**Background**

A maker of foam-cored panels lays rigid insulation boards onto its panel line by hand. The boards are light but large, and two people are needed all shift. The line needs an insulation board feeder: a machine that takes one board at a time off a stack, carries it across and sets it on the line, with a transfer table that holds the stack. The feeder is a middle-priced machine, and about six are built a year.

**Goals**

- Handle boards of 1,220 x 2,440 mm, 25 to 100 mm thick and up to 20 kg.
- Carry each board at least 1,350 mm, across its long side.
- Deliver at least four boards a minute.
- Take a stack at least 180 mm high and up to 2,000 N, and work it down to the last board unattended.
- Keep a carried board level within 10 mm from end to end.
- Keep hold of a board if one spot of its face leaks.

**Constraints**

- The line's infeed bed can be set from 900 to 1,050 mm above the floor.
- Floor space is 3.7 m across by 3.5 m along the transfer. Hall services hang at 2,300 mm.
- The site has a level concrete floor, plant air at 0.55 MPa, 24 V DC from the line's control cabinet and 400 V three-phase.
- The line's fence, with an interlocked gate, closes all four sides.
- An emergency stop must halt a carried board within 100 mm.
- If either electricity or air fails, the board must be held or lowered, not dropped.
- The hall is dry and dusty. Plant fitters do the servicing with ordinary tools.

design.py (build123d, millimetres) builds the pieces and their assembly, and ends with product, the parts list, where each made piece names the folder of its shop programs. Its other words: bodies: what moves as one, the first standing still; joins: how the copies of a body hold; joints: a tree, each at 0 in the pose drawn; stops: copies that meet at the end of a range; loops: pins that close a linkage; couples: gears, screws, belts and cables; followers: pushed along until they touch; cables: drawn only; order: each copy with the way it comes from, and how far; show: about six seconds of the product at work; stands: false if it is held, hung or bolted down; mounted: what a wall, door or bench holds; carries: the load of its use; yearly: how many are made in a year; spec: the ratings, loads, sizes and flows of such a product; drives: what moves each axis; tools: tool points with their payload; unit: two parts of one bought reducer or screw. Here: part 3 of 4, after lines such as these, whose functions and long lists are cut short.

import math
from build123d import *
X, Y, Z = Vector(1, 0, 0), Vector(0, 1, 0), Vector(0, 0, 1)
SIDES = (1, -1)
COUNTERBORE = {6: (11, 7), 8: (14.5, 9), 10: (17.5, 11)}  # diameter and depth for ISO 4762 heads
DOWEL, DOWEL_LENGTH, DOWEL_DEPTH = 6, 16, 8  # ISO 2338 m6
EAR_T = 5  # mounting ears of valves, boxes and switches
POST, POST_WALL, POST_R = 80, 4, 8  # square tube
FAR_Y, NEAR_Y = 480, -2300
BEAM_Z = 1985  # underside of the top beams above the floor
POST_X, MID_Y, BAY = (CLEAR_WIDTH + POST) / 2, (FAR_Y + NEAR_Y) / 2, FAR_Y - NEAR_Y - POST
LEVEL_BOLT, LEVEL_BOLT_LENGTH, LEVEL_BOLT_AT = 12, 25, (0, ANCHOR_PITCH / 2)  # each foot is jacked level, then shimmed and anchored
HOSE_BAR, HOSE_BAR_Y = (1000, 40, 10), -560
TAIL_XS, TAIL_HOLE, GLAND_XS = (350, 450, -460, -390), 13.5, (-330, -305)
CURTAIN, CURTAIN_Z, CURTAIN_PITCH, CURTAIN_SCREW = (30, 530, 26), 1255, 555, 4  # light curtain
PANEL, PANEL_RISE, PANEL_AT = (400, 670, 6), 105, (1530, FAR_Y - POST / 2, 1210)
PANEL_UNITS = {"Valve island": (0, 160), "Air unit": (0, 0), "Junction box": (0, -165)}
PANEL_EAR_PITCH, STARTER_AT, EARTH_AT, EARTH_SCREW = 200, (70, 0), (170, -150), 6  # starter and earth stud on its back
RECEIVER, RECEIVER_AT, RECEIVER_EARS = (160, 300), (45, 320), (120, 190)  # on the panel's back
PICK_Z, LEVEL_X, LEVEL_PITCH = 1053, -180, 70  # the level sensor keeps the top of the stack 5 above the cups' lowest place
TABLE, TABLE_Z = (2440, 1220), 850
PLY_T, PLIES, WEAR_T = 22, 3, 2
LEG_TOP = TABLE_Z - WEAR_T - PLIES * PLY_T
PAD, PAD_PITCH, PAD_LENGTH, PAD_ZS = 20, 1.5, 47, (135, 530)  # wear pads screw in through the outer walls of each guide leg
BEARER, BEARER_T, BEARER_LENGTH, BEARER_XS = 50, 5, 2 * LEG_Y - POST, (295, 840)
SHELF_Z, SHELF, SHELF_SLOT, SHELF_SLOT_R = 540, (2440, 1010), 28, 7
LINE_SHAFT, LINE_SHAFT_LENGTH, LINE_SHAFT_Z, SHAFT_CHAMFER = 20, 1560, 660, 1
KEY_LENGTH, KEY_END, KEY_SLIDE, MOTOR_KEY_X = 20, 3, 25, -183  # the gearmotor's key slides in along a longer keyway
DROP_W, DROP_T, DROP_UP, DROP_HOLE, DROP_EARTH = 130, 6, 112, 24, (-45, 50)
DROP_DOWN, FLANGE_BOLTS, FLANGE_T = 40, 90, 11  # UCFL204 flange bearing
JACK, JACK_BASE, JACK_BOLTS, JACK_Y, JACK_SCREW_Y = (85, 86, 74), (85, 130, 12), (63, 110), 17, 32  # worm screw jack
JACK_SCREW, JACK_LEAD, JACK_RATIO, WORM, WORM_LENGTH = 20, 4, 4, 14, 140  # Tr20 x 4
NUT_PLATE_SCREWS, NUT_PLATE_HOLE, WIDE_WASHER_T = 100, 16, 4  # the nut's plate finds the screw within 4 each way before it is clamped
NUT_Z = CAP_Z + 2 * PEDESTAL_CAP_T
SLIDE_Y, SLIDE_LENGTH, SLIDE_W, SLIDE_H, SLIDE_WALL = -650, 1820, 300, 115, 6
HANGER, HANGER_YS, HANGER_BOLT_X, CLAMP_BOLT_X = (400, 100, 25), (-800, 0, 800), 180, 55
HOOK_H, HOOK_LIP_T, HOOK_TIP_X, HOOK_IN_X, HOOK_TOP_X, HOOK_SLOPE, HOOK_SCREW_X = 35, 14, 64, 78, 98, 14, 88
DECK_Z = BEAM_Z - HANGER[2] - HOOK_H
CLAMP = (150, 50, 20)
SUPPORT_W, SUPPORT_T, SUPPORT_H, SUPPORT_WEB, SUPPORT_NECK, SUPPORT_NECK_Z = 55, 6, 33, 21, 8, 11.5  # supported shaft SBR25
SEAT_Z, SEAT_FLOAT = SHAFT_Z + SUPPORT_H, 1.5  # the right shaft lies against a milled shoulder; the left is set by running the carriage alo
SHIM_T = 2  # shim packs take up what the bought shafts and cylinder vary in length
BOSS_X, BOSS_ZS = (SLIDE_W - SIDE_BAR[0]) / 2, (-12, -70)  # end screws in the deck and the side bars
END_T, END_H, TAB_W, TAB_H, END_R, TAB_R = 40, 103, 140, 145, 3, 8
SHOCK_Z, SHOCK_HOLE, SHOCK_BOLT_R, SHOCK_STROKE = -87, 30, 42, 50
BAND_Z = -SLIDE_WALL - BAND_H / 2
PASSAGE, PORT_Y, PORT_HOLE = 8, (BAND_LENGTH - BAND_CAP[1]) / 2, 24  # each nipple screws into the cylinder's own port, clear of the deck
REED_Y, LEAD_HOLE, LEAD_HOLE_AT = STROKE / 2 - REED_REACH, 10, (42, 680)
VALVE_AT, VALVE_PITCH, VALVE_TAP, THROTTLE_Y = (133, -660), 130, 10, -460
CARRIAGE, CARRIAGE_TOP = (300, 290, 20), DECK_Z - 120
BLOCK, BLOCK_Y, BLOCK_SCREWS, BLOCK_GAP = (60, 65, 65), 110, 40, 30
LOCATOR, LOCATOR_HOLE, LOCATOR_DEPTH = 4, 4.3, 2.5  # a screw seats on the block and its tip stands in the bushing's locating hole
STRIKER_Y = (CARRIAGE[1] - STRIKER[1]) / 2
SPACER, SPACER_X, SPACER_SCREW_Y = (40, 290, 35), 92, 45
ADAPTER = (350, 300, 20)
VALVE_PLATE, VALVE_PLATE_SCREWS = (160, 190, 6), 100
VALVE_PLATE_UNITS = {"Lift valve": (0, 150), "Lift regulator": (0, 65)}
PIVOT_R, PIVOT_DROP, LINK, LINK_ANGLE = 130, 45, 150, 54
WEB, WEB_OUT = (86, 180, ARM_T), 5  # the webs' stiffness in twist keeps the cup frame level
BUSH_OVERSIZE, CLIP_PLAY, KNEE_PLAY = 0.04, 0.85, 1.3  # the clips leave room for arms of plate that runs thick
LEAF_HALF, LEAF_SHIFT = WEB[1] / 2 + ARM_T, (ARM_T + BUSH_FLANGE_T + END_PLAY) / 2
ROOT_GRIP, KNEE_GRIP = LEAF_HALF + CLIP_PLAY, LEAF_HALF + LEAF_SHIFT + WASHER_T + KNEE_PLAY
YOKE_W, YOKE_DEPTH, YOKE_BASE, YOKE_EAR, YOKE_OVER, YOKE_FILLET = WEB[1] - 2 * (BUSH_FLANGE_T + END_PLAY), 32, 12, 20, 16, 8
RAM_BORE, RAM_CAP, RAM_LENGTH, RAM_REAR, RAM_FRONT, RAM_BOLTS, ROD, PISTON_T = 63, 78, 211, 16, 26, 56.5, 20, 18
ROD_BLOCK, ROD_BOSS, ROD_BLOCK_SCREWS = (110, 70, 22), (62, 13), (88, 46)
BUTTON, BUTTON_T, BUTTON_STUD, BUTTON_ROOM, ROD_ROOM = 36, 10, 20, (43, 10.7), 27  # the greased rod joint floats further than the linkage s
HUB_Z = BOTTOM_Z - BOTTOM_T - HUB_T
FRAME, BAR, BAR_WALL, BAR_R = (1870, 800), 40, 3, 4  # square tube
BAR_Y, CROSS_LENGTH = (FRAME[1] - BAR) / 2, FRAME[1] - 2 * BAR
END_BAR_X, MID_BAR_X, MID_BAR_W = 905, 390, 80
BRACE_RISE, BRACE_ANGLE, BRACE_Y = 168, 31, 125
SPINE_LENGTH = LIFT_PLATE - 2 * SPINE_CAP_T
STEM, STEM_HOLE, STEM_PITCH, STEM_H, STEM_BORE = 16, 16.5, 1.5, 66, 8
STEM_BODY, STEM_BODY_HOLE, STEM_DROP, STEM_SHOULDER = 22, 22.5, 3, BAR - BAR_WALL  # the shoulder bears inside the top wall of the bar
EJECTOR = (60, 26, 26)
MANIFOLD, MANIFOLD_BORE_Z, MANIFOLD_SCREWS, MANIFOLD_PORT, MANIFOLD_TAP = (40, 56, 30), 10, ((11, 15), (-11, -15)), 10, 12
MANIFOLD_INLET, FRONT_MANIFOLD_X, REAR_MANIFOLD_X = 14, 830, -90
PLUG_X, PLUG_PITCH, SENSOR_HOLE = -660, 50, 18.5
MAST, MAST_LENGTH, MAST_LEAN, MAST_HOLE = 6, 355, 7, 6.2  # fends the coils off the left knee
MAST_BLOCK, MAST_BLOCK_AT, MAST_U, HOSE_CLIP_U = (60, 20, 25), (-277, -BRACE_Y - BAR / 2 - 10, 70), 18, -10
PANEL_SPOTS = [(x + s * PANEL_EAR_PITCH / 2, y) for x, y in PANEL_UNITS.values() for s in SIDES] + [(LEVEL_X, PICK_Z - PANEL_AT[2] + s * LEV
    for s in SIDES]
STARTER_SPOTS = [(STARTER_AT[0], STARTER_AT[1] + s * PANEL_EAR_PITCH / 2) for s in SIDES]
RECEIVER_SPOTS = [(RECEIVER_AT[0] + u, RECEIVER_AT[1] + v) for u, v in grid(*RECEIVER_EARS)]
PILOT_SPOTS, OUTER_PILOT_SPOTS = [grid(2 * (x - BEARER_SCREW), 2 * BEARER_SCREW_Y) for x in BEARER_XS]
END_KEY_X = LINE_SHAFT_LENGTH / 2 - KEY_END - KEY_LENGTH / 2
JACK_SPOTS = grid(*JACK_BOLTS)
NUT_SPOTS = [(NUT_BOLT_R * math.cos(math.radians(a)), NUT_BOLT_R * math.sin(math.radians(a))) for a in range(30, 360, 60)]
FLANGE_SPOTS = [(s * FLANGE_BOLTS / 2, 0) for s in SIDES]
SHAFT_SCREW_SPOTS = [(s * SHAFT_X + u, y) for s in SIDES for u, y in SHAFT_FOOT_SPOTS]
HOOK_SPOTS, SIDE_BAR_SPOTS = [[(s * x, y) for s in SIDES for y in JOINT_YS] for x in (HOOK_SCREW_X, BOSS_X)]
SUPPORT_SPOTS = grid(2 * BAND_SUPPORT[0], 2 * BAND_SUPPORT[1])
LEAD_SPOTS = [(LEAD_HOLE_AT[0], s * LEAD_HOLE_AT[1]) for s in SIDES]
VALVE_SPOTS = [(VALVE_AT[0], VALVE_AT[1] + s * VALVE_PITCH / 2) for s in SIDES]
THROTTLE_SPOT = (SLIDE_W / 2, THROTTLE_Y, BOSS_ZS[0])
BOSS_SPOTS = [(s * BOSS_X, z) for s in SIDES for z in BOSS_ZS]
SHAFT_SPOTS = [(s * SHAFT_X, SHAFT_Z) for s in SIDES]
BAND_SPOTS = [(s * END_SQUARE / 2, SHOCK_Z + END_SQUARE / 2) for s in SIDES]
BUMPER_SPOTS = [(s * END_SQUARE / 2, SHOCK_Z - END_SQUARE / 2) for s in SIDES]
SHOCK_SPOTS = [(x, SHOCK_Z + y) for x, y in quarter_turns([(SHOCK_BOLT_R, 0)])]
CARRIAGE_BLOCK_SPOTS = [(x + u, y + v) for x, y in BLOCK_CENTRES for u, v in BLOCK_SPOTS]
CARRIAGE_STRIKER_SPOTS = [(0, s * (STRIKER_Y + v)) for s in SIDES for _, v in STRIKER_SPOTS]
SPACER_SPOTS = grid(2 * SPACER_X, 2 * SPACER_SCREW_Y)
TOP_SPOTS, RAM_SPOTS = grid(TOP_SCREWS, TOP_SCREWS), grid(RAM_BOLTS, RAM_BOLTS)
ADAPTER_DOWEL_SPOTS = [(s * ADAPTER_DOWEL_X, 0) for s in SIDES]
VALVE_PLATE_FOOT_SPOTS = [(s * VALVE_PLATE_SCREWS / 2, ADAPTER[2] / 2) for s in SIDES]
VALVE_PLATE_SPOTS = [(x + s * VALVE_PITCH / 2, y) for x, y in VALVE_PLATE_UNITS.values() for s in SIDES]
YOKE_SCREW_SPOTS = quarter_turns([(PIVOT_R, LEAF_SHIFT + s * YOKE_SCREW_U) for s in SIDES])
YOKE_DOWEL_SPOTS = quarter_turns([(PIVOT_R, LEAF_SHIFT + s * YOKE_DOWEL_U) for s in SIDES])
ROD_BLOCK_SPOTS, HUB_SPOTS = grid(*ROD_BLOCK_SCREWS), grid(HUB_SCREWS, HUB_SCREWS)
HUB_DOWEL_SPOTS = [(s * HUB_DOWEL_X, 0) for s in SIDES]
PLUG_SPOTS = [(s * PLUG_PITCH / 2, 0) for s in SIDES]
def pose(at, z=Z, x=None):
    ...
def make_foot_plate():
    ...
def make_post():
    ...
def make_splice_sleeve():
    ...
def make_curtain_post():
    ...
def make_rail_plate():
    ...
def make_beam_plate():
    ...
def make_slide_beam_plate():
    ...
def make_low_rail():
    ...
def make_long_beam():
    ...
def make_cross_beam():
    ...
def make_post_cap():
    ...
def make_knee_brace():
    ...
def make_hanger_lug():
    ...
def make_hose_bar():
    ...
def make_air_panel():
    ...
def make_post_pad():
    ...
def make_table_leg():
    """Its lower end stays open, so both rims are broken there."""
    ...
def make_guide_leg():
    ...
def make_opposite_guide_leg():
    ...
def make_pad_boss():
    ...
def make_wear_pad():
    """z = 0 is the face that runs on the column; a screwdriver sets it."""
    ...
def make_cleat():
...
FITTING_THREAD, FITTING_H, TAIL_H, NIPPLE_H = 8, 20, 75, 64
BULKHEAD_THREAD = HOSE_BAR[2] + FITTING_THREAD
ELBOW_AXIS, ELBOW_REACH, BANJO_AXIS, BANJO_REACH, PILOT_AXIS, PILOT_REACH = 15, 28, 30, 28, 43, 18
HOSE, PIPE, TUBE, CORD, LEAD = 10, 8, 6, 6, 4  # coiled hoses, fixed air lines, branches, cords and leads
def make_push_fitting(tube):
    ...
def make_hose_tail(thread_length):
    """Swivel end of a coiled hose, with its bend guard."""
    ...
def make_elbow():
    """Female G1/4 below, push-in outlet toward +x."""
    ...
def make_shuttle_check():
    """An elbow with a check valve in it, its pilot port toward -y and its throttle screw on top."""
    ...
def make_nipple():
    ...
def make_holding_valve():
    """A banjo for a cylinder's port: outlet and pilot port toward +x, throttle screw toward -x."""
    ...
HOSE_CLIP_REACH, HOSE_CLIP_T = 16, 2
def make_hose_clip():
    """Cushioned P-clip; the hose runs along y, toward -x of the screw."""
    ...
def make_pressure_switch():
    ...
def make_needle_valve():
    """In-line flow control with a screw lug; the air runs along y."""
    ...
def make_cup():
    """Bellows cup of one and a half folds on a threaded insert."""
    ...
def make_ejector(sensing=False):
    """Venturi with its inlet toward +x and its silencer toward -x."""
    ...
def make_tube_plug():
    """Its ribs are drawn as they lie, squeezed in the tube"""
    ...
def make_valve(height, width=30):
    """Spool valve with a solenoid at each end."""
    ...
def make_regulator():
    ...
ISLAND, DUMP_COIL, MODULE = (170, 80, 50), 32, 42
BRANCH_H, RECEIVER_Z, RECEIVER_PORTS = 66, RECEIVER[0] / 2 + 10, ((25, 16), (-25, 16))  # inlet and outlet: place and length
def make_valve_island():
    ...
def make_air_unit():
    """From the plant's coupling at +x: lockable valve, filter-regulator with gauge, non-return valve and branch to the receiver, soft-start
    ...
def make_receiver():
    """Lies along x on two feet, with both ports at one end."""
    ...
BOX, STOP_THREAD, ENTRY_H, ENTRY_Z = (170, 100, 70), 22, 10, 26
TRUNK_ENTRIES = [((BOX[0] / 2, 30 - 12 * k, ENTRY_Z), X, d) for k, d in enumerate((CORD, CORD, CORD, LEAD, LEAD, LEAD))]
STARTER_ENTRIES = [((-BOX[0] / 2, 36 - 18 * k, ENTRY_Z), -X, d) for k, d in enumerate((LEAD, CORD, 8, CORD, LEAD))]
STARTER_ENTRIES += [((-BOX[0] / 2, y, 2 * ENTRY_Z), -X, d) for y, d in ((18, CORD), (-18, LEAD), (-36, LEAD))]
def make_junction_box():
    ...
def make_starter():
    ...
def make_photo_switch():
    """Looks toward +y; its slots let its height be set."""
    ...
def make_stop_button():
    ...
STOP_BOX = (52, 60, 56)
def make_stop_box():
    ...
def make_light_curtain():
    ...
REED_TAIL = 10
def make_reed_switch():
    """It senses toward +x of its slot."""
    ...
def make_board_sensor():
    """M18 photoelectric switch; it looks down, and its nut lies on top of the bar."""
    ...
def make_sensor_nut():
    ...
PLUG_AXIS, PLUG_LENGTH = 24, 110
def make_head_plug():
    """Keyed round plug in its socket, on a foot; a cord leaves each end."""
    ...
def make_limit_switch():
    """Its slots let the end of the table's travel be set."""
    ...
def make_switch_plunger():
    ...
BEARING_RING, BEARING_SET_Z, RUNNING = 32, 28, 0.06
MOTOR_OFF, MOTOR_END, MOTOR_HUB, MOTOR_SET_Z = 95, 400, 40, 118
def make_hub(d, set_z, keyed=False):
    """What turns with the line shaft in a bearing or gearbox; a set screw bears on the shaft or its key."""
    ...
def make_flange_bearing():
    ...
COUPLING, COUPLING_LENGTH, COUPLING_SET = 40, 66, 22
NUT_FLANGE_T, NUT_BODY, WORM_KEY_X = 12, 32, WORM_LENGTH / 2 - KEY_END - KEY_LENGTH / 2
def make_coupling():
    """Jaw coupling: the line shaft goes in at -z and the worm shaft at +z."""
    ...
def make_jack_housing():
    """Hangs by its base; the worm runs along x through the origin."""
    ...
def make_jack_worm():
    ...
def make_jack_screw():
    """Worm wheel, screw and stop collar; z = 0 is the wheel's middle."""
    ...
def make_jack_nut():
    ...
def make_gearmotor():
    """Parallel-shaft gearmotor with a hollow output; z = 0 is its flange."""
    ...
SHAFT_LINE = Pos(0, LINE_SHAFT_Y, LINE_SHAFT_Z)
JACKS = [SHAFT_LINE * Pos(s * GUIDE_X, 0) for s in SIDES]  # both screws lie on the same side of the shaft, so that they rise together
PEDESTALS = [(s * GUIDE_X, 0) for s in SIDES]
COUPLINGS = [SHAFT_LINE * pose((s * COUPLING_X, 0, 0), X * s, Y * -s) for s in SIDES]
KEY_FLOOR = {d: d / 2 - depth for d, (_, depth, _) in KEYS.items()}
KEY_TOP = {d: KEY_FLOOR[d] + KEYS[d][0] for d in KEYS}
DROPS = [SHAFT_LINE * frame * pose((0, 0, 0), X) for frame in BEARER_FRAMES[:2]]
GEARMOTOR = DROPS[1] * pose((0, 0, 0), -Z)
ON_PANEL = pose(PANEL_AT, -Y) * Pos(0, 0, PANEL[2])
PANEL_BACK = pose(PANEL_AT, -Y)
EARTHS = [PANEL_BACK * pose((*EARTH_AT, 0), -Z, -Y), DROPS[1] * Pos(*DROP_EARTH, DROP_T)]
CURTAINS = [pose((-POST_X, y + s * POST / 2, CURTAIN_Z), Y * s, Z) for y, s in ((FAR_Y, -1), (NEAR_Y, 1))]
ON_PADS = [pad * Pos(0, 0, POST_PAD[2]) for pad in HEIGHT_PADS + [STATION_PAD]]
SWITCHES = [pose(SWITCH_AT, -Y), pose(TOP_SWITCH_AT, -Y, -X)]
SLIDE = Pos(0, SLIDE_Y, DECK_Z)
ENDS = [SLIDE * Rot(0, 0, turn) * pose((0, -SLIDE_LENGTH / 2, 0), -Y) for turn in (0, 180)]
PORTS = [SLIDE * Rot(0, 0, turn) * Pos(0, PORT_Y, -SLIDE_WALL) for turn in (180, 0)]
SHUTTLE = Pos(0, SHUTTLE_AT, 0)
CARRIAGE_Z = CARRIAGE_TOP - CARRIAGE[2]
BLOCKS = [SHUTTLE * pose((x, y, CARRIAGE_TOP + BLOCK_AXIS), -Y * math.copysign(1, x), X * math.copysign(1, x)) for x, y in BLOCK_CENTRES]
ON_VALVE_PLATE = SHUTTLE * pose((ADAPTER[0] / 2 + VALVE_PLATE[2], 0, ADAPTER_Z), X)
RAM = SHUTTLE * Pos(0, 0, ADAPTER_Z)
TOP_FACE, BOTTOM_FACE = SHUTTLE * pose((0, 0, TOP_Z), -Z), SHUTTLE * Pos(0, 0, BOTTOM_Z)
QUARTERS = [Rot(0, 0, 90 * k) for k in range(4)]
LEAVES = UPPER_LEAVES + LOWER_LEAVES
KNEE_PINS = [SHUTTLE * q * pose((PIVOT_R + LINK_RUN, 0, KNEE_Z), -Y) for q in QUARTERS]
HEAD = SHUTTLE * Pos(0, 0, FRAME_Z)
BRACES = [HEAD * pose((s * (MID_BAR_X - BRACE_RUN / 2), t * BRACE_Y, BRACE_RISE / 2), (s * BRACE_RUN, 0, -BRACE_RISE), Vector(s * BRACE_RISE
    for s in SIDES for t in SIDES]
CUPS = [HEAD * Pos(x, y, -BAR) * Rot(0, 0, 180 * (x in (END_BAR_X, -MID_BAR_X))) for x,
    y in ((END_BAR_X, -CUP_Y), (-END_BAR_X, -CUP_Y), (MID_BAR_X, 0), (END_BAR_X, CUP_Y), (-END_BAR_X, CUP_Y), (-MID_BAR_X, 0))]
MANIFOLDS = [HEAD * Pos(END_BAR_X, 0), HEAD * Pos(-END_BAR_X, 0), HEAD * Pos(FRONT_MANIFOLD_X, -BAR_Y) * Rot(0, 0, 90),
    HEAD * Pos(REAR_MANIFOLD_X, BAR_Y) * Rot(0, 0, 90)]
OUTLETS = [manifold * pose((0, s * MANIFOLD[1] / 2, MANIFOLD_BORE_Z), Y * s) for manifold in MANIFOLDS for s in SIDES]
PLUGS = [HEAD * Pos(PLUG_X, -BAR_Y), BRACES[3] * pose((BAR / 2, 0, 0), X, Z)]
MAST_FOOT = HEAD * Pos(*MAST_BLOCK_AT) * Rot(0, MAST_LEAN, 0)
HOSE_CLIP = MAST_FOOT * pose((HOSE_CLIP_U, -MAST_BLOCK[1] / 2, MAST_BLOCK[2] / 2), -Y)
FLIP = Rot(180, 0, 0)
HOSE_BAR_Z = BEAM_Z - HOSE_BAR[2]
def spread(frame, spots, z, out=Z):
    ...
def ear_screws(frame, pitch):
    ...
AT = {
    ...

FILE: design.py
    "Jack bolt": [at for jack in JACKS for at in spread(jack * Pos(0, JACK_Y), JACK_SPOTS, JACK[2] / 2 - JACK_BASE[2], -Z)],
    "Jack nut screw": [at for x, y in PEDESTALS for at in spread(Pos(x, y), NUT_SPOTS, NUT_Z + NUT_FLANGE_T)],
    "Drop plate": DROPS,
    "Flange bearing": [drop * Pos(0, 0, DROP_T) for drop in DROPS],
    "Bearing ring": [drop * Pos(0, 0, DROP_T) for drop in DROPS],
    "Flange bolt": [at for drop in DROPS for at in spread(drop, FLANGE_SPOTS, DROP_T + FLANGE_T)],
    "Flange nut": spread(DROPS[0], FLANGE_SPOTS, 0, -Z),
    "Gearmotor": [GEARMOTOR],
    "Gearmotor hub": [GEARMOTOR],
    "Line shaft": [SHAFT_LINE * pose((0, 0, 0), X)],
    "Shaft key": [SHAFT_LINE * Pos(x, 0, KEY_FLOOR[LINE_SHAFT]) for x in (END_KEY_X, -END_KEY_X, MOTOR_KEY_X)],
    "Worm key": [jack * Pos(-s * WORM_KEY_X, 0, KEY_FLOOR[WORM]) for jack, s in zip(JACKS, SIDES)],
    "Coupling": COUPLINGS,
    "Shaft set screw": [frame * pose((0, -r - SET_SCREW_LENGTH, z), -Y) for frame, r, z in [
        (GEARMOTOR, KEY_TOP[LINE_SHAFT], MOTOR_SET_Z), *[(drop, LINE_SHAFT / 2, DROP_T + BEARING_SET_Z) for drop in DROPS],
        *[(coupling, KEY_TOP[d], s * COUPLING_SET) for coupling in COUPLINGS for s, d in zip(SIDES, (WORM, LINE_SHAFT))]]],
    "Earth lug": EARTHS,
    "Earth screw": [at * Pos(0, 0, LUG_STACK) for at in EARTHS],
    "Shelf": [Pos(0, 0, SHELF_Z - PLY_T)],
    "Shelf screw": spread(Pos(), PILOT_SPOTS + OUTER_PILOT_SPOTS, SHELF_Z - PLY_T - BEARER_T, -Z),
    "Table ply": [Pos(0, 0, LEG_TOP + k * PLY_T) for k in range(PLIES)],
    "Table screw": spread(Pos(), PILOT_SPOTS, LEG_TOP - BEARER_T, -Z),
    "Wear sheet": [Pos(0, 0, TABLE_Z - WEAR_T)],
    **{name: [ON_PANEL * Pos(*spot)] for name, spot in PANEL_UNITS.items()},
    "Stop box": ON_PADS[2:],
    "Stop button": [ON_PANEL * Pos(*PANEL_UNITS["Junction box"], BOX[2]), ON_PADS[2] * Pos(0, 0, STOP_BOX[2])],
    "Height beam": ON_PADS[:2],
    "Pad screw": [at for pad in ON_PADS for at in ear_screws(pad, LEVEL_PITCH)],
    "Receiver": [PANEL_BACK * pose((*RECEIVER_AT, 0), -Z)],
    "Level sensor": [ON_PANEL * Pos(LEVEL_X, PICK_Z - PANEL_AT[2]) * Rot(0, 0, 90)],
    "Starter": [PANEL_BACK * pose((*STARTER_AT, 0), -Z, Y)],
    "Panel screw": spread(ON_PANEL, PANEL_SPOTS, EAR_T) + spread(PANEL_BACK, STARTER_SPOTS + RECEIVER_SPOTS, -EAR_T, -Z),
    "Light curtain": CURTAINS,
    "Curtain screw": [frame * Pos(s * CURTAIN_PITCH / 2, 0, EAR_T) for frame in CURTAINS for s in SIDES],
    "Bulkhead tail": [pose((x, HOSE_BAR_Y, HOSE_BAR_Z), -Z) for x in TAIL_XS],
    "Bulkhead elbow": [pose((x, HOSE_BAR_Y, BEAM_Z), Z, Y) for x in TAIL_XS],
    "Cord gland": [pose((x, HOSE_BAR_Y, HOSE_BAR_Z), -Z) for x in GLAND_XS],
    "Slide body": [SLIDE],
    "Side bar": [SLIDE * Pos(s * BOSS_X, 0, -SLIDE_H) for s in SIDES],
    "Side screw": spread(SLIDE, SIDE_BAR_SPOTS, -COUNTERBORE[8][1]),
    "Hook rail": [SLIDE * q for q in QUARTERS[::2]],
    "Hook screw": spread(SLIDE, HOOK_SPOTS, HOOK_H - COUNTERBORE[8][1]),
    "Guide shaft": [SLIDE * Pos(x, 0, z) for x, z in SHAFT_SPOTS],
    "Shaft screw": spread(SLIDE, SHAFT_SCREW_SPOTS, SEAT_Z - SUPPORT_T, -Z),
    "Band cylinder": [SLIDE * Pos(0, 0, BAND_Z)],
    "Band piston": [SHUTTLE * Pos(0, 0, DECK_Z + BAND_Z)],
    "Support screw": spread(SLIDE, SUPPORT_SPOTS, 0),
    "Shuttle reed": [SLIDE * pose((REED_SEAT, s * REED_Y, BAND_Z), X, Y * s) for s in SIDES],
    "Shuttle reed screw": [SLIDE * pose((REED_SEAT + 5.5, s * REED_Y, BAND_Z), X) for s in SIDES],
    "Grommet": spread(SLIDE, LEAD_SPOTS, 0),
    "End block": ENDS,
    "End shim": [at for end in ENDS for at in spread(end, SHAFT_SPOTS + BAND_SPOTS, 0, -Z)],
    "End screw": [at for end in ENDS for at in spread(end, BOSS_SPOTS + SHAFT_SPOTS + BAND_SPOTS, END_T - COUNTERBORE[8][1])],
    "Bumper": [at for end in ENDS for at in spread(end, BUMPER_SPOTS, 0, -Z)],
    "Bumper screw": [at for end in ENDS for at in spread(end, BUMPER_SPOTS, END_T - COUNTERBORE[8][1])],
    "Shock body": [end * Pos(0, SHOCK_Z, END_T) for end in ENDS],
    "Shock plunger": [end * Pos(0, SHOCK_Z, END_T) for end in ENDS],
    "Shock screw": [at for end in ENDS for at in spread(end, SHOCK_SPOTS, END_T + SHOCK_FLANGE_T)],
    "Port nipple": PORTS,
    "Shuttle check": [at * Pos(0, 0, NIPPLE_H) for at in PORTS],
    "Shuttle valve": [SLIDE * pose((*VALVE_AT, 0), Z, Y)],
    "Shuttle valve screw": spread(SLIDE, VALVE_SPOTS, EAR_T),
    "Needle valve": [SLIDE * pose(THROTTLE_SPOT, X, Z)],
    "Needle valve screw": [SLIDE * pose(THROTTLE_SPOT, X) * Pos(0, 0, EAR_T)],
    "Clamp bar": [SLIDE * Pos(0, y, HOOK_H - HOOK_LIP_T - CLAMP[2]) for y in HANGER_YS],
    "Hanger": [SLIDE * Pos(0, y, HOOK_H) for y in HANGER_YS],
    "Clamp bolt": [SLIDE * Pos(s * CLAMP_BOLT_X, y, HOOK_H + HANGER[2]) for s in SIDES for y in HANGER_YS],
    "Hanger bolt": [SLIDE * pose((s * HANGER_BOLT_X, y, HOOK_H), -Z) for s in SIDES for y in HANGER_YS],
    "Carriage plate": [SHUTTLE * Pos(0, 0, CARRIAGE_Z)],
    "Bushing block": BLOCKS,
    "Ball bushing": BLOCKS,
    "Locating screw": [block * pose((BLOCK[0] / 2, 0, 0), X) for block in BLOCKS],
    "Block screw": spread(SHUTTLE, CARRIAGE_BLOCK_SPOTS, CARRIAGE_Z + COUNTERBORE[6][1], -Z),
    "Striker": [SHUTTLE * q * Pos(0, STRIKER_Y, CARRIAGE_TOP) for q in QUARTERS[::2]],
    "Striker screw": spread(SHUTTLE, CARRIAGE_STRIKER_SPOTS, CARRIAGE_Z + COUNTERBORE[10][1], -Z),
    "Spacer": [SHUTTLE * Pos(s * SPACER_X, 0, CARRIAGE_Z - SPACER[2]) for s in SIDES],
    "Adapter plate": [RAM],
    "Adapter screw": spread(RAM, SPACER_SPOTS, COUNTERBORE[10][1], -Z),
    "Valve plate": [ON_VALVE_PLATE * Pos(0, 0, -VALVE_PLATE[2])],
    "Valve plate screw": spread(ON_VALVE_PLATE, VALVE_PLATE_FOOT_SPOTS, 0),

    **{name: [ON_VALVE_PLATE * Pos(*spot)] for name, spot in VALVE_PLATE_UNITS.items()},
    "Lift valve screw": spread(ON_VALVE_PLATE, VALVE_PLATE_SPOTS, EAR_T),
    "Lift cylinder": [RAM],
    "Lift rod": [BOTTOM_FACE * Pos(0, 0, BUTTON_T)],
    "Cylinder screw": spread(RAM, RAM_SPOTS, ADAPTER[2]),
    "Holding valve": [RAM * Rot(0, 0, 70), RAM * pose((0, RAM_CAP / 2, RAM_PORT_Z), Y, Z)],
    "Lift reed": [RAM * pose((RAM_RAIL, 0, z), X, Z * s) for z, s in zip(RAM_REED_ZS, SIDES)],
    "Lift reed screw": [RAM * pose((RAM_RAIL + 5.5, 0, z), X) for z in RAM_REED_ZS],
    "Top plate": [TOP_FACE],
    "Top dowel": spread(RAM, ADAPTER_DOWEL_SPOTS, -DOWEL_DEPTH),
    "Top screw": spread(TOP_FACE, TOP_SPOTS, 0),
    "Bottom plate": [BOTTOM_FACE],
    "Pivot yoke": [face * q * pose((PIVOT_R, LEAF_SHIFT, 0), X) for face in (TOP_FACE, BOTTOM_FACE) for q in QUARTERS],
    "Yoke dowel": [at for face in (TOP_FACE, BOTTOM_FACE) for at in spread(face, YOKE_DOWEL_SPOTS, -DOWEL_DEPTH)],
    "Yoke screw": [at for face in (TOP_FACE, BOTTOM_FACE) for at in spread(face, YOKE_SCREW_SPOTS, YOKE_BASE)],
    "Link web": [leaf * pose((LINK / 2 + 2, WEB_OUT - WEB[2] / 2, 0), Y) for leaf in LEAVES],
    "Link arm": [leaf * flip * Pos(0, 0, -LEAF_HALF) for leaf in LEAVES for flip in (Pos(), FLIP)],
    "Link bush": [leaf * flip * Pos(x, 0, -WEB[1] / 2) for leaf in LEAVES for flip in (Pos(), FLIP) for x in (0, LINK)],
    "Root pin": LEAVES,
    "Root clip": [leaf * flip * Pos(0, 0, ROOT_GRIP) * Rot(0, 0, 180) for leaf in LEAVES for flip in (Pos(), FLIP)],
    "Knee pin": KNEE_PINS,
    "Knee washer": [pin * flip * Pos(0, 0, LEAF_HALF + LEAF_SHIFT + KNEE_PLAY / 2) for pin in KNEE_PINS for flip in (Pos(), FLIP)],
    "Knee clip": [pin * flip * Pos(0, 0, KNEE_GRIP) * Rot(0, 0, 180) for pin in KNEE_PINS for flip in (Pos(), FLIP)],
    "Rod block": [BOTTOM_FACE],
    "Rod button": [BOTTOM_FACE],
    "Rod block screw": spread(BOTTOM_FACE, ROD_BLOCK_SPOTS, ROD_BLOCK[2]),
    "Hub plate": [SHUTTLE * Pos(0, 0, HUB_Z)],
    "Hub dowel": spread(SHUTTLE, HUB_DOWEL_SPOTS, HUB_Z + 1),
    "Hub screw": spread(SHUTTLE, HUB_SPOTS, HUB_Z, -Z),
    "Spine": [SHUTTLE * pose((0, 0, HUB_Z - BAR / 2), -Y)],
    "Spine cap": [SHUTTLE * pose((0, s * SPINE_LENGTH / 2, HUB_Z - BAR / 2), Y * s) for s in SIDES],
    "Front bar": [HEAD * pose((0, -BAR_Y, -BAR / 2), X)],
    "Rear bar": [HEAD * pose((0, BAR_Y, -BAR / 2), X)],
    "End bar": [HEAD * pose((s * END_BAR_X, 0, -BAR / 2), -Y) for s in SIDES],
    "Middle bar": [HEAD * pose((s * MID_BAR_X, 0, -BAR / 2), -Y) for s in SIDES],
    "Frame brace": BRACES[:3],
    "Plug brace": BRACES[3:],
    "Right stay": [SHUTTLE * q * stay_plane(1).location for q in QUARTERS[::2]],
    "Left stay": [SHUTTLE * q * stay_plane(-1).location for q in QUARTERS[::2]],
    "Mast block": [MAST_FOOT],
    "Hose mast": [MAST_FOOT * Pos(MAST_U, 0)],
    "Mast set screw": [MAST_FOOT * pose((MAST_U, -MAST / 2 - SET_SCREW_LENGTH, MAST_BLOCK[2] / 2), -Y)],
    "Hose clip": [HOSE_CLIP],
    "Clip screw": [HOSE_CLIP * Pos(0, 0, HOSE_CLIP_T)],
    "Tube plug": [HEAD * pose((s * FRAME[0] / 2, t * BAR_Y, -BAR / 2), X * s) for s in SIDES for t in SIDES],
    "Cup stem": CUPS,
    "Stem nut": [cup * Pos(0, 0, BAR) for cup in CUPS],
    "Cup": [cup * Pos(0, 0, -STEM_DROP) for cup in CUPS],
    "Ejector": [cup * Pos(0, 0, STEM_H) for cup in CUPS[:3]],
    "Sensing ejector": [cup * Pos(0, 0, STEM_H) for cup in CUPS[3:]],
    "Manifold": MANIFOLDS,
    "Manifold screw": [at for manifold in MANIFOLDS for at in spread(manifold, MANIFOLD_SCREWS, -BAR_WALL, -Z)],
    "Branch fitting": OUTLETS[:6],
    "Lift fitting": [OUTLETS[7]],
    "Frame tail": [manifold * Pos(0, 0, MANIFOLD[2]) for manifold in MANIFOLDS[:2]],
    "Inlet fitting": [MANIFOLDS[2] * Pos(0, 0, MANIFOLD[2]), OUTLETS[6]],
    "Pressure switch": [MANIFOLDS[3] * Pos(0, 0, MANIFOLD[2])],
    "Board sensor": [HEAD * Pos(0, -BAR_Y, -BAR)],
    "Sensor nut": [HEAD * Pos(0, -BAR_Y, 0)],
    "Head plug": PLUGS,
    "Plug screw": [at for plug in PLUGS for at in spread(plug, PLUG_SPOTS, -BAR_WALL, -Z)],
}


def copies(name, piece):
    return [at * piece for at in AT[name]]


if __name__ == "__main__":
    ear_screw = make_cap_screw(5, 10)
    assembly = Compound(children=[
        *copies("Foot plate", make_foot_plate()),  # Foot plate
        *copies("Post", make_post()),  # Post
        *copies("Curtain post", make_curtain_post()),  # Curtain post
        *copies("Post cap", make_post_cap()),  # Post cap
        *copies("Low rail", make_low_rail()),  # Low rail
        *copies("Rail plate", make_rail_plate()),  # Rail plate
        *copies("Long beam", make_long_beam()),  # Long beam
        *copies("Beam plate", make_beam_plate()),  # Beam plate
        *copies("Slide beam plate", make_slide_beam_plate()),  # Slide beam plate
        *copies("Splice bolt", make_hex_bolt(12, 110)),  # Splice bolt
        *copies("Splice sleeve", make_splice_sleeve()),  # Splice sleeve
        *copies("Splice washer", make_washer()),  # Splice washer
        *copies("Splice nut", make_nut(12, 10.8)),  # Splice nut
        *copies("Cross beam", make_cross_beam()),  # Cross beam
        *copies("Knee brace", make_knee_brace()),  # Knee brace
        *copies("Hanger lug", make_hanger_lug()),  # Hanger lug
        AT["Hose bar"][0] * make_hose_bar(),  # Hose bar-1
        AT["Air panel"][0] * make_air_panel(),  # Air panel-1
        *copies("Post pad", make_post_pad()),  # Post pad
        *copies("Level bolt", make_hex_bolt(LEVEL_BOLT, LEVEL_BOLT_LENGTH)),  # Level bolt
        *copies("Anchor", make_anchor()),  # Anchor
        *copies("Guide column", make_guide_column()),  # Guide column
        *copies("Base rail", make_base_rail()),  # Base rail
        *copies("Base tie", make_base_tie()),  # Base tie
        *copies("Pedestal", make_pedestal()),  # Pedestal
        *copies("Pedestal cap", make_pedestal_cap()),  # Pedestal cap
        *copies("Nut plate", make_nut_plate()),  # Nut plate
        *copies("Wide washer", make_washer(8.4, 23, WIDE_WASHER_T)),  # Wide washer
        *copies("Nut plate screw", make_cap_screw(8, 25)),  # Nut plate screw
        AT["Switch post"][0] * make_switch_post(),  # Switch post-1
        AT["Top switch post"][0] * make_top_switch_post(),  # Top switch post-1
        *copies("Limit switch", make_limit_switch()),  # Limit switch
        *copies("Switch plunger", make_switch_plunger()),  # Switch plunger
        *copies("Switch screw", make_cap_screw(5, 12)),  # Switch screw
        *copies("Table leg", make_table_leg()),  # Table leg
        *copies("Guide leg", make_guide_leg()),  # Guide leg
        *copies("Opposite guide leg", make_opposite_guide_leg()),  # Opposite guide leg
        *copies("Pad boss", make_pad_boss()),  # Pad boss
        *copies("Wear pad", make_wear_pad()),  # Wear pad
        *copies("Pad nut", make_nut(PAD, 10)),  # Pad nut
        *copies("Cleat", make_cleat()),  # Cleat
        *copies("Cleat bolt", make_hex_bolt(6, 10)),  # Cleat bolt
        AT["Switch dog"][0] * make_switch_dog(),  # Switch dog-1
        *copies("Bearer", make_bearer()),  # Bearer
        *copies("Tie rail", make_tie_rail()),  # Tie rail
        *copies("Jack beam", make_jack_beam()),  # Jack beam
        *copies("Jack plate", make_jack_plate()),  # Jack plate
        *copies("Jack housing", make_jack_housing()),  # Jack housing
        *copies("Jack worm", make_jack_worm()),  # Jack worm
        *copies("Jack screw", make_jack_screw()),  # Jack screw
        *copies("Jack nut", make_jack_nut()),  # Jack nut
        *copies("Jack bolt", make_cap_screw(8, 25)),  # Jack bolt
        *copies("Jack nut screw", make_cap_screw(6, 20)),  # Jack nut screw
        *copies("Drop plate", make_drop_plate()),  # Drop plate
        *copies("Flange bearing", make_flange_bearing()),  # Flange bearing
        *copies("Bearing ring", make_hub(BEARING_RING, BEARING_SET_Z)),  # Bearing ring
        *copies("Flange bolt", make_hex_bolt(10, 30)),  # Flange bolt
        *copies("Flange nut", make_nut(10, 8.4)),  # Flange nut
        AT["Gearmotor"][0] * make_gearmotor(),  # Gearmotor-1
        AT["Gearmotor hub"][0] * make_hub(MOTOR_HUB, MOTOR_SET_Z, keyed=True),  # Gearmotor hub-1
        AT["Line shaft"][0] * make_line_shaft(),  # Line shaft-1
        *copies("Shaft key", make_key(LINE_SHAFT)),  # Shaft key
        *copies("Worm key", make_key(WORM)),  # Worm key
        *copies("Coupling", make_coupling()),  # Coupling
        *copies("Shaft set screw", make_set_screw(6)),  # Shaft set screw
        *copies("Earth lug", make_earth_lug()),  # Earth lug
        *copies("Earth screw", make_cap_screw(EARTH_SCREW, 8)),  # Earth screw
        AT["Shelf"][0] * make_shelf(),  # Shelf-1
        *copies("Shelf screw", make_wood_screw(20)),  # Shelf screw
        *copies("Table ply", make_table_ply()),  # Table ply
        *copies("Table screw", make_wood_screw(60)),  # Table screw
        AT["Wear sheet"][0] * make_wear_sheet(),  # Wear sheet-1
        AT["Valve island"][0] * make_valve_island(),  # Valve island-1
        AT["Air unit"][0] * make_air_unit(),  # Air unit-1
        AT["Junction box"][0] * make_junction_box(),  # Junction box-1
        AT["Stop box"][0] * make_stop_box(),  # Stop box-1
        *copies("Stop button", make_stop_button()),  # Stop button
        *copies("Height beam", make_photo_switch()),  # Height beam
        *copies("Pad screw", make_cap_screw(5, 12)),  # Pad screw
        AT["Receiver"][0] * make_receiver(),  # Receiver-1
        AT["Level sensor"][0] * make_photo_switch(),  # Level sensor-1
        AT["Starter"][0] * make_starter(),  # Starter-1
        *copies("Panel screw", ear_screw),  # Panel screw
        *copies("Light curtain", make_light_curtain()),  # Light curtain
        *copies("Curtain screw", make_cap_screw(CURTAIN_SCREW, 10)),  # Curtain screw
        *copies("Bulkhead tail", make_hose_tail(BULKHEAD_THREAD)),  # Bulkhead tail
        *copies("Bulkhead elbow", make_elbow()),  # Bulkhead elbow
        *copies("Cord gland", make_gland()),  # Cord gland
        AT["Slide body"][0] * make_slide_body(),  # Slide body-1
        *copies("Side bar", make_side_bar()),  # Side bar
        *copies("Side screw", make_cap_screw(8, 45)),  # Side screw
        *copies("Hook rail", make_hook_rail()),  # Hook rail
        *copies("Hook screw", make_cap_screw(8, 40)),  # Hook screw
        *copies("Guide shaft", make_guide_shaft()),  # Guide shaft
        *copies("Shaft screw", make_cap_screw(6, 20)),  # Shaft screw
        AT["Band cylinder"][0] * make_band_cylinder(),  # Band cylinder-1
        AT["Band piston"][0] * make_band_piston(),  # Band piston-1
        *copies("Support screw", make_cap_screw(6, 16)),  # Support screw
        *copies("Shuttle reed", make_reed_switch()),  # Shuttle reed
        *copies("Shuttle reed screw", make_cap_screw(3, 10)),  # Shuttle reed screw
        *copies("Grommet", make_grommet()),  # Grommet
        *copies("End block", make_end_block()),  # End block
        *copies("End shim", make_washer(8.4, 16, SHIM_T)),  # End shim
        *copies("End screw", make_cap_screw(8, 45)),  # End screw
        *copies("Bumper", make_bumper()),  # Bumper
        *copies("Bumper screw", make_cap_screw(8, 40)),  # Bumper screw
        *copies("Shock body", make_shock_body()),  # Shock body
        *copies("Shock plunger", make_shock_plunger()),  # Shock plunger
        *copies("Shock screw", make_cap_screw(8, 25)),  # Shock screw
        *copies("Port nipple", make_nipple()),  # Port nipple
        *copies("Shuttle check", make_shuttle_check()),  # Shuttle check
        AT["Shuttle valve"][0] * make_valve(32),  # Shuttle valve-1
        *copies("Shuttle valve screw", make_cap_screw(5, 12)),  # Shuttle valve screw
        AT["Needle valve"][0] * make_needle_valve(),  # Needle valve-1
        AT["Needle valve screw"][0] * make_cap_screw(5, 12),  # Needle valve screw-1
        *copies("Clamp bar", make_clamp_bar()),  # Clamp bar
        *copies("Hanger", make_hanger()),  # Hanger
        *copies("Clamp bolt", make_hex_bolt(12, 55)),  # Clamp bolt
        *copies("Hanger bolt", make_hex_bolt(12, 40)),  # Hanger bolt
        AT["Carriage plate"][0] * make_carriage_plate(),  # Carriage plate-1
        *copies("Bushing block", make_bushing_block()),  # Bushing block
        *copies("Ball bushing", make_ball_bushing()),  # Ball bushing
        *copies("Locating screw", make_cap_screw(LOCATOR, 12)),  # Locating screw
        *copies("Block screw", make_cap_screw(6, 25)),  # Block screw
        *copies("Striker", make_striker()),  # Striker
        *copies("Striker screw", make_cap_screw(10, 25)),  # Striker screw
        *copies("Spacer", make_spacer()),  # Spacer
        AT["Adapter plate"][0] * make_adapter_plate(),  # Adapter plate-1
        *copies("Adapter screw", make_cap_screw(10, 60)),  # Adapter screw
        AT["Valve plate"][0] * make_valve_plate(),  # Valve plate-1
        *copies("Valve plate screw", make_cap_screw(8, 20)),  # Valve plate screw
        AT["Lift valve"][0] * make_valve(75, 50),  # Lift valve-1
        AT["Lift regulator"][0] * make_regulator(),  # Lift regulator-1
        *copies("Lift valve screw", ear_screw),  # Lift valve screw
        AT["Lift cylinder"][0] * make_lift_cylinder(),  # Lift cylinder-1
        AT["Lift rod"][0] * make_lift_rod(),  # Lift rod-1
        *copies("Cylinder screw", make_cap_screw(8, 30)),  # Cylinder screw
        *copies("Holding valve", make_holding_valve()),  # Holding valve
        *copies("Lift reed", make_reed_switch()),  # Lift reed
        *copies("Lift reed screw", make_cap_screw(3, 10)),  # Lift reed screw
        AT["Top plate"][0] * make_top_plate(),  # Top plate-1
        *copies("Top dowel", make_dowel()),  # Top dowel
        *copies("Top screw", make_cap_screw(10, 40)),  # Top screw
        AT["Bottom plate"][0] * make_bottom_plate(),  # Bottom plate-1
        *copies("Pivot yoke", make_pivot_yoke()),  # Pivot yoke
        *copies("Yoke dowel", make_dowel()),  # Yoke dowel
        *copies("Yoke screw", make_cap_screw(8, 30)),  # Yoke screw
        *copies("Link web", make_link_web()),  # Link web
        *copies("Link arm", make_link_arm()),  # Link arm
        *copies("Link bush", make_bush()),  # Link bush
        *copies("Root pin", make_root_pin()),  # Root pin
        *copies("Root clip", make_clip()),  # Root clip
        *copies("Knee pin", make_knee_pin()),  # Knee pin
        *copies("Knee washer", make_washer()),  # Knee washer
        *copies("Knee clip", make_clip()),  # Knee clip
        AT["Rod block"][0] * make_rod_block(),  # Rod block-1
        AT["Rod button"][0] * make_rod_button(),  # Rod button-1
        *copies("Rod block screw", make_cap_screw(8, 40)),  # Rod block screw
        AT["Hub plate"][0] * make_hub_plate(),  # Hub plate-1
        *copies("Hub dowel", make_dowel()),  # Hub dowel
        *copies("Hub screw", make_cap_screw(10, 25)),  # Hub screw
        AT["Spine"][0] * make_spine(),  # Spine-1
        *copies("Spine cap", make_spine_cap()),  # Spine cap
        AT["Front bar"][0] * make_front_bar(),  # Front bar-1
        AT["Rear bar"][0] * make_rear_bar(),  # Rear bar-1
        *copies("End bar", make_end_bar()),  # End bar
        *copies("Middle bar", make_middle_bar()),  # Middle bar
        *copies("Frame brace", make_frame_brace()),  # Frame brace
        AT["Plug brace"][0] * make_plug_brace(),  # Plug brace-1
        *copies("Right stay", make_right_stay()),  # Right stay
        *copies("Left stay", make_left_stay()),  # Left stay
        AT["Mast block"][0] * make_mast_block(),  # Mast block-1
        AT["Hose mast"][0] * make_hose_mast(),  # Hose mast-1
        AT["Mast set screw"][0] * make_set_screw(5),  # Mast set screw-1
        AT["Hose clip"][0] * make_hose_clip(),  # Hose clip-1
        AT["Clip screw"][0] * make_cap_screw(5, 12),  # Clip screw-1
        *copies("Tube plug", make_tube_plug()),  # Tube plug
        *copies("Cup stem", make_cup_stem()),  # Cup stem
        *copies("Stem nut", make_nut(16, 8)),  # Stem nut
        *copies("Cup", make_cup()),  # Cup
        *copies("Ejector", make_ejector()),  # Ejector
        *copies("Sensing ejector", make_ejector(sensing=True)),  # Sensing ejector
        *copies("Manifold", make_manifold()),  # Manifold
        *copies("Manifold screw", make_cap_screw(5, 12)),  # Manifold screw
        *copies("Branch fitting", make_push_fitting(TUBE)),  # Branch fitting
        AT["Lift fitting"][0] * make_push_fitting(PIPE),  # Lift fitting-1
        *copies("Frame tail", make_hose_tail(FITTING_THREAD)),  # Frame tail
        *copies("Inlet fitting", make_push_fitting(HOSE)),  # Inlet fitting
        AT["Pressure switch"][0] * make_pressure_switch(),  # Pressure switch-1
        AT["Board sensor"][0] * make_board_sensor(),  # Board sensor-1
        AT["Sensor nut"][0] * make_sensor_nut(),  # Sensor nut-1
        *copies("Head plug", make_head_plug()),  # Head plug
        *copies("Plug screw", make_cap_screw(5, 12)),  # Plug screw
    ])


# Hoses and cables


def port(frame, spot, way):
    """A hose or cable end on a piece: where it lies, and the way out."""
    at = (frame * Pos(*spot)).position
    return at, (frame * Pos(Vector(spot) + Vector(way))).position - at


def mark(body, at, way):
    return [body, [round(c, 1) for c in at], [round(c, 3) for c in Vector(way).normalized()]]


def laid(body, corners, radius):
    """Straight runs with round bends."""
    corners = [Vector(c) for c in corners]
    marks = [mark(body, corners[0], corners[1] - corners[0])]
    for before, corner, after in zip(corners, corners[1:], corners[2:]):
        come, go = (corner - before).normalized(), (after - corner).normalized()
        back = radius * math.tan(math.radians(come.get_angle(go)) / 2)
        marks += [mark(body, corner - come * back, come), mark(body, corner + go * back, go)]
    return marks + [mark(body, corners[-1], corners[-1] - corners[-2])]


def coil(upper, lower, first, line, radius, turns):
    """A self-storing coil round a hanging line; it begins on the side of first."""
    axis, across, steps = Edge.make_spline([Vector(p) for p in line]), Vector(first[1]) - Vector(line[0]), round(8 * turns)
    marks = []
    for k in range(2, steps + 1):
        along, angle = axis.tangent_at(k / steps), k * math.pi / 4
        across = (across - along * across.dot(along)).normalized()
        out = across * math.cos(angle) + along.cross(across) * math.sin(angle)
        way = along.cross(out) * (2 * math.pi * radius * turns) + along * axis.length
        marks.append(mark(upper if 2 * k < steps else lower, axis.position_at(k / steps) + out * radius, way))
    return marks


def cable(d, colour, marks):
    return {"d": d, "finish": f"{colour} plastic", "through": marks}


def line(d, body, *corners):
    return cable(d, "black", laid(body, corners, 3 * d + 2))


def coiled(d, colour, before, hanging, after, radius, turns):
    return cable(d, colour, before + coil(before[-1][0], "head", before[-1], hanging, radius, turns) + after)


def at_head(*spots):
    return [(HEAD * Pos(*spot)).position for spot in spots]


def at_lift(*spots):
    return [(RAM * Pos(*spot)).position for spot in spots]


def at_panel(name, *spots):
    return [(AT[name][0] * Pos(*spot)).position for spot in spots]


def trunk(start, lane, beam_x):
    """From the panel up the far right post and along the cross beam, to turn onto a slide beam."""
    x, y, top = POST_X + 60 + 10 * lane, FAR_Y - 36 + 8.5 * lane, BEAM_Z + POST + 4.5
    return [*start, (start[-1].X, start[-1].Y, 1480), (x, start[-1].Y, 1640), (x, start[-1].Y, 1700), (x, y, 1860), (x, y, top), (beam_x, y, top)]


def from_island(station):
    return at_panel("Valve island", (26 * station - 65, ISLAND[1] / 2, 14))


def entry(name, entries, k, *onward):
    """From inside a box through its kth grommet, and on."""
    spot, out, _ = entries[k]
    return at_panel(name, Vector(spot) - out * 6, *onward)


def from_box(k):
    (_, y, z), _, _ = TRUNK_ENTRIES[k]
    return entry("Junction box", TRUNK_ENTRIES, k, (135 + 9 * k, y, z))


def from_starter(k, drop):
    (x, y, z), _, _ = STARTER_ENTRIES[k]
    return entry("Starter", STARTER_ENTRIES, k, (x - drop, y, z))


def to_bulkhead(station, lane, beam_x, x, peel):
    top, elbow = BEAM_Z + POST + 4.5, BEAM_Z + ELBOW_AXIS
    return line(PIPE, "portal", *trunk(from_island(station), lane, beam_x), (beam_x, peel, top), (x, peel, top), (x, peel, elbow),
        (x, HOSE_BAR_Y + ELBOW_REACH, elbow))


def to_gland(k, lane, beam_x, peel):
    top, x = BEAM_Z + POST + 4.5, GLAND_XS[k]
    return laid("portal", [*trunk(from_box(k + 1), lane, beam_x), (beam_x, peel, top), (x, peel, top), (x, HOSE_BAR_Y, top), (x, HOSE_BAR_Y, 1880)], 20)


YELLOW, RED = "#e8c24a", "#d8431c"
COIL_R, CORD_R = 38, 19
TOP_RUN, UNDER_BEAM, VALVE_Y = BEAM_Z + POST + 4.5, BEAM_Z - 12, SLIDE_Y + VALVE_AT[1]
PORT_Z = DECK_Z - SLIDE_WALL + NIPPLE_H + ELBOW_AXIS
VALVE_SIDE, VALVE_PORT_Z, VALVE_TOP = VALVE_AT[0] + 15, DECK_Z + 16, DECK_Z + 32
NEEDLE = (SLIDE_W / 2 + 9, SLIDE_Y + THROTTLE_Y, DECK_Z + BOSS_ZS[0] + 16)
DROPS_FROM = [[mark("portal", (x, HOSE_BAR_Y, HOSE_BAR_Z - TAIL_H), -Z)] for x in TAIL_XS]
FRAME_TAILS = [[mark("head", at_head((s * END_BAR_X, 0, MANIFOLD[2] + TAIL_H))[0], -Z)] for s in SIDES]
BRANCH, INLET_Z, SWITCH_Z = MANIFOLD[1] / 2 + FITTING_H, STEM_H + 16 - BAR, STEM_H + EJECTOR[2] + 7 - BAR
PLUG_BACKS = [port(plug, (-PLUG_LENGTH / 2, 0, PLUG_AXIS), -X) for plug in PLUGS]
PLUG_FRONTS = [port(plug, (PLUG_LENGTH / 2, 0, PLUG_AXIS), X) for plug in PLUGS]
VALVE_X, LIFT_VALVE_Z, REGULATOR_Z = ADAPTER[0] / 2 + VALVE_PLATE[2], VALVE_PLATE_UNITS["Lift valve"][1], VALVE_PLATE_UNITS["Lift regulator"][1]
FLOW_OUT, CAP_PILOT = [port(AT["Holding valve"][0], (reach, 0, z), X) for reach, z in ((BANJO_REACH, BANJO_AXIS), (PILOT_REACH, PILOT_AXIS))]
CLIP_RUN = [port(HOSE_CLIP, (-HOSE_CLIP_REACH, y, HOSE / 2 + HOSE_CLIP_T + 0.5), -Y)[0] for y in (60, -85)]
UNDER_BRACE = laid("head", CLIP_RUN + at_head((-295, -85, 0)), 32)
TANK_IN, TANK_OUT = [port(AT["Receiver"][0], (RECEIVER[1] / 2 + reach, y, RECEIVER_Z), X)[0] for y, reach in RECEIVER_PORTS]
BEHIND_POST, BEHIND_X = FAR_Y + POST / 2 + 2.5, POST_X + 25
BESIDE_POST = -POST_X - POST / 2 - LEAD
LUG_ENDS = [port(at, (LUG_REACH, 0, 3), X)[0] for at in EARTHS]
MOTOR_BOX = port(GEARMOTOR, (MOTOR_OFF + 85, 0, 220), X)[0]
SWITCH_TAIL, TOP_SWITCH_TAIL = [port(switch, (0, -101, 19), -Y)[0] for switch in SWITCHES]
BEAM_TAILS = [port(half, (0, -15, 19), -Y)[0] for half in AT["Height beam"]]
SENSE = [PLUG_BACKS[0][0], *at_head((PLUG_X - 100, -BAR_Y, PLUG_AXIS))]

# Supplies and what they feed
#   Air, 0.55 MPa, 500 l/min, from the plant's coupling to the air unit. Pipe threads are sealed with anaerobic sealant.
#     Its branch, behind a non-return valve and ahead of the dump valve, fills the receiver. The receiver alone feeds island valves 1, 2 and 5
#     (3/2, normally open), and these the right, middle and left pair of ejectors through three yellow coils. So a board stays held without
#     24 V. If the plant's air fails, the receiver also feeds the dump valve, and the pressure switch has the controller set the board down.
#     The dump valve feeds the island's two supply stations. One feeds the shuttle valve on the slide; the other feeds the rear manifold,
#     and from there the regulator and lift valve on the carriage. Both valves are 5/3 with an exhaust centre.
#     Each of the four cylinder ports has a check valve with a meter-out throttle, piloted open by the line to the cylinder's other port.
#   24 V DC, 2 A, from the PLC cabinet (left out) to the socket and fuse of the junction box. Each solenoid takes 0.1 A from a PLC output.
#     Box to island; box to dump valve; box to shuttle valve, whose terminals also take both shuttle reeds; box to each half of the light curtain;
#     box to the second stop button. First red cord: three vacuum switches, board sensor, pressure switch. Second red cord, then the thin yellow
#     coil: lift valve and both lift reeds.
#   400 V, 1.4 A, with its earth, to the inlet of the transfer table's starter, and from its breaker and contactors to the gearmotor and its brake.
#     A phase-sequence relay holds both contactors open if the socket's phases are swapped.
#     The level sensor stops the rise at the pick height. The height beam, 22 higher and across the whole table, and the upper limit switch lie in
#     series with the raising contactor's coil; the lower limit switch ends the descent. One earth stud bonds the portal and one the table.
#   Either stop button, the gate switch or the light curtain opens the cabinet's safety relay. It drops the shuttle valve, the lift valve and the
#     dump valve, so all four checks shut and trap the air on both sides of each piston: the lift stops in about 4 mm, the shuttle in about 75.
#     The starter drops out by the link from the junction box, its brake closes, and the vacuum stays on.
#   The line's fence closes all four sides, with an interlocked gate on the left; the curtain is only a trip behind it.
#     The gate's lock, fed from the cabinet, stays shut without current and opens only when no board hangs from the cups. Fence and lock are left out
#   Fixed hoses and cables are tied to the members that they follow; the ties are left out
cables = [
    coiled(HOSE, YELLOW, DROPS_FROM[0], [(385, -560, 1880), (410, -540, 1770), (490, -520, 1640), (590, -500, 1510), (700, -480, 1400), (790, -460, 1290)],
           [mark("head", at_head((FRONT_MANIFOLD_X, -BAR_Y, MANIFOLD[2] + FITTING_H))[0], -Z)], COIL_R, 10.25),
    coiled(HOSE, YELLOW, DROPS_FROM[1], [(485, -560, 1880), (520, -470, 1770), (600, -380, 1640), (690, -280, 1530), (780, -190, 1430), (860, -100, 1360)],
        FRAME_TAILS[0], COIL_R, 12.25),
    coiled(HOSE, YELLOW, DROPS_FROM[2], [(-425, -560, 1880), (-450, -470, 1700), (-465, -380, 1570), (-510, -280, 1460), (-650, -190, 1390), (-850, -100, 1340)],
        FRAME_TAILS[1], COIL_R, 14.25),
    coiled(HOSE, YELLOW, DROPS_FROM[3], [(-390, -525, 1880), (-400, -450, 1740), (-400, -370, 1610), (-380, -290, 1490), (-335, -215, 1385)],
        UNDER_BRACE + coil("head", "head", UNDER_BRACE[-1], at_head((-260, -75, 5), (-215, -10, 12), (-160, 85, 15), (-130, 195, 10)), COIL_R, 3.75)
        + laid("head", at_head(*[(x, y, MANIFOLD_BORE_Z) for x, y in ((-150, 265), (-205, 315), (-205, BAR_Y), (REAR_MANIFOLD_X - BRANCH, BAR_Y))]), 32),
        COIL_R, 6.75),
    coiled(CORD, RED, to_gland(0, 5, -110, -440), [(-330, -580, 1870), (-338, -560, 1610), (-352, -530, 1400), (-385, -500, 1285), (-460, -480, 1240),
        (-560, -460, 1212)],
           [mark("head", PLUG_FRONTS[0][0], -PLUG_FRONTS[0][1])], CORD_R, 36),
    coiled(CORD, RED, to_gland(1, 4, -100, -500), [(-295, -580, 1870), (-312, -520, 1610), (-340, -430, 1400), (-390, -350, 1280), (-420, -280, 1245)],
           [mark("head", PLUG_FRONTS[1][0], -PLUG_FRONTS[1][1])], CORD_R, 30),
    coiled(PIPE, YELLOW, laid("carriage", at_lift((VALVE_X + 35, 30, REGULATOR_Z), (VALVE_X + 35, 200, REGULATOR_Z), (VALVE_X + 35, 200, -10)), 26),
           at_lift((185, 200, -30), (190, 205, -170), (170, 220, -320)), laid("head",
               at_head((170, 260, 150), (120, BAR_Y, MANIFOLD_BORE_Z), (REAR_MANIFOLD_X + BRANCH, BAR_Y, MANIFOLD_BORE_Z)), 26), 32, 5),
    coiled(CORD, YELLOW, laid("carriage", at_lift((VALVE_X + 55, 53, LIFT_VALVE_Z + 12), (VALVE_X + 55, 270, LIFT_VALVE_Z + 12), (VALVE_X + 55, 270, -10)), 20),
           at_lift((205, 270, -30), (205, 275, -160), (185, 290, -300)), laid("head",
               [*at_head((170, 300, 200), (120, 215, 185), (-170, 215, 185), (-170, -BRACE_Y, 186)), PLUG_BACKS[1][0]], 20), 32, 5),
    to_bulkhead(0, 0, 150, TAIL_XS[1], -330), to_bulkhead(1, 1, 140, TAIL_XS[0], -400), to_bulkhead(3, 6, -120, TAIL_XS[3], -370),
    to_bulkhead(4, 7, -130, TAIL_XS[2], -300),

    line(PIPE, "portal", *trunk(from_island(2), 2, 130), (130, VALVE_Y, TOP_RUN), (230, VALVE_Y, TOP_RUN), (230, VALVE_Y, VALVE_PORT_Z),
        (VALVE_SIDE, VALVE_Y, VALVE_PORT_Z)),
    line(CORD, "portal", *trunk(from_box(0), 3, 120), (120, VALVE_Y - 41, TOP_RUN), (200, VALVE_Y - 41, TOP_RUN), (200, VALVE_Y - 41, VALVE_PORT_Z),
        (VALVE_SIDE - 3, VALVE_Y - 41, VALVE_PORT_Z)),
    line(PIPE, "portal", (VALVE_SIDE, VALVE_Y - 18, VALVE_PORT_Z), (185, VALVE_Y - 18, VALVE_PORT_Z), (185, VALVE_Y + 110, UNDER_BEAM),
        (-56, VALVE_Y + 110, UNDER_BEAM), (-56, VALVE_Y, PORT_Z),
         (-56, SLIDE_Y - PORT_Y, PORT_Z), (-ELBOW_REACH, SLIDE_Y - PORT_Y, PORT_Z)),
    line(PIPE, "portal", (VALVE_SIDE, VALVE_Y + 18, VALVE_PORT_Z), (200, VALVE_Y + 18, VALVE_PORT_Z), (NEEDLE[0], NEEDLE[1] - 60, NEEDLE[2] + 2),
        (NEEDLE[0], NEEDLE[1] - 22, NEEDLE[2])),
    line(PIPE, "portal", (NEEDLE[0], NEEDLE[1] + 22, NEEDLE[2]), (NEEDLE[0], NEEDLE[1] + 70, NEEDLE[2]), (NEEDLE[0], NEEDLE[1] + 180, UNDER_BEAM),
        (56, NEEDLE[1] + 180, UNDER_BEAM),
         (56, NEEDLE[1] + 320, PORT_Z), (56, SLIDE_Y + PORT_Y, PORT_Z), (ELBOW_REACH, SLIDE_Y + PORT_Y, PORT_Z)),
    line(LEAD, "portal", (VALVE_AT[0], VALVE_Y + 12, VALVE_TOP), (VALVE_AT[0], VALVE_Y + 12, UNDER_BEAM), (70, VALVE_Y + 12, UNDER_BEAM),
        (30, VALVE_Y + 12, PORT_Z), (0, VALVE_Y + 12, PORT_Z), (0, SLIDE_Y - PORT_Y + PILOT_REACH, PORT_Z)),
    line(LEAD, "portal", (VALVE_AT[0], VALVE_Y - 12, VALVE_TOP), (VALVE_AT[0], VALVE_Y - 12, UNDER_BEAM), (-12, VALVE_Y - 12, UNDER_BEAM),
        (-12, VALVE_Y + 60, PORT_Z), (-12, 0, PORT_Z), (0, 80, PORT_Z), (0, SLIDE_Y + PORT_Y - PILOT_REACH, PORT_Z)),
    *[line(LEAD, "portal", (REED_SEAT + 3, SLIDE_Y + s * (REED_Y - REED_TAIL), DECK_Z + BAND_Z), (LEAD_HOLE_AT[0], SLIDE_Y + s * LEAD_HOLE_AT[1], DECK_Z + BAND_Z),
           (LEAD_HOLE_AT[0], SLIDE_Y + s * LEAD_HOLE_AT[1], UNDER_BEAM), *over, (VALVE_AT[0], VALVE_Y + s * 40, UNDER_BEAM),
           (VALVE_AT[0], VALVE_Y + s * 40, DECK_Z + 27))
      for s, over in ((-1, []), (1, [(10, -60, PORT_Z), (10, -1000, PORT_Z), (10, VALVE_Y + 40, UNDER_BEAM)]))],
    line(PIPE, "carriage", *at_lift((VALVE_X + 15, -30, REGULATOR_Z + 15), (VALVE_X + 15, -100, REGULATOR_Z + 15), (VALVE_X + 15, -100, LIFT_VALVE_Z),
        (VALVE_X + 15, -53, LIFT_VALVE_Z))),
    line(PIPE, "carriage", FLOW_OUT[0], FLOW_OUT[0] + FLOW_OUT[1] * 90, *at_lift((40, 180, BANJO_AXIS), (VALVE_X + 18, 180, BANJO_AXIS),
        (VALVE_X + 18, 180, LIFT_VALVE_Z - 10), (VALVE_X + 18, 53, LIFT_VALVE_Z - 10))),
    line(PIPE, "carriage", *at_lift((0, RAM_CAP / 2 + BANJO_AXIS, RAM_PORT_Z + BANJO_REACH), (0, RAM_CAP / 2 + BANJO_AXIS, 44), (0, 220, 44),
        (VALVE_X + 18, 220, 44),
                                 (VALVE_X + 18, 220, LIFT_VALVE_Z + 10), (VALVE_X + 18, 53, LIFT_VALVE_Z + 10))),
    line(LEAD, "carriage", *at_lift((0, RAM_CAP / 2 + PILOT_AXIS, RAM_PORT_Z + PILOT_REACH), (0, RAM_CAP / 2 + PILOT_AXIS, 28), (0, 190, 28),
        (VALVE_X + 28, 190, 28),
                                    (VALVE_X + 28, 190, LIFT_VALVE_Z - 10), (VALVE_X + 28, 53, LIFT_VALVE_Z - 10))),
    line(LEAD, "carriage", CAP_PILOT[0], CAP_PILOT[0] + CAP_PILOT[1] * 140, *at_lift((54, 206, PILOT_AXIS), (VALVE_X + 28, 206, PILOT_AXIS),
        (VALVE_X + 28, 206, LIFT_VALVE_Z + 10), (VALVE_X + 28, 53, LIFT_VALVE_Z + 10))),
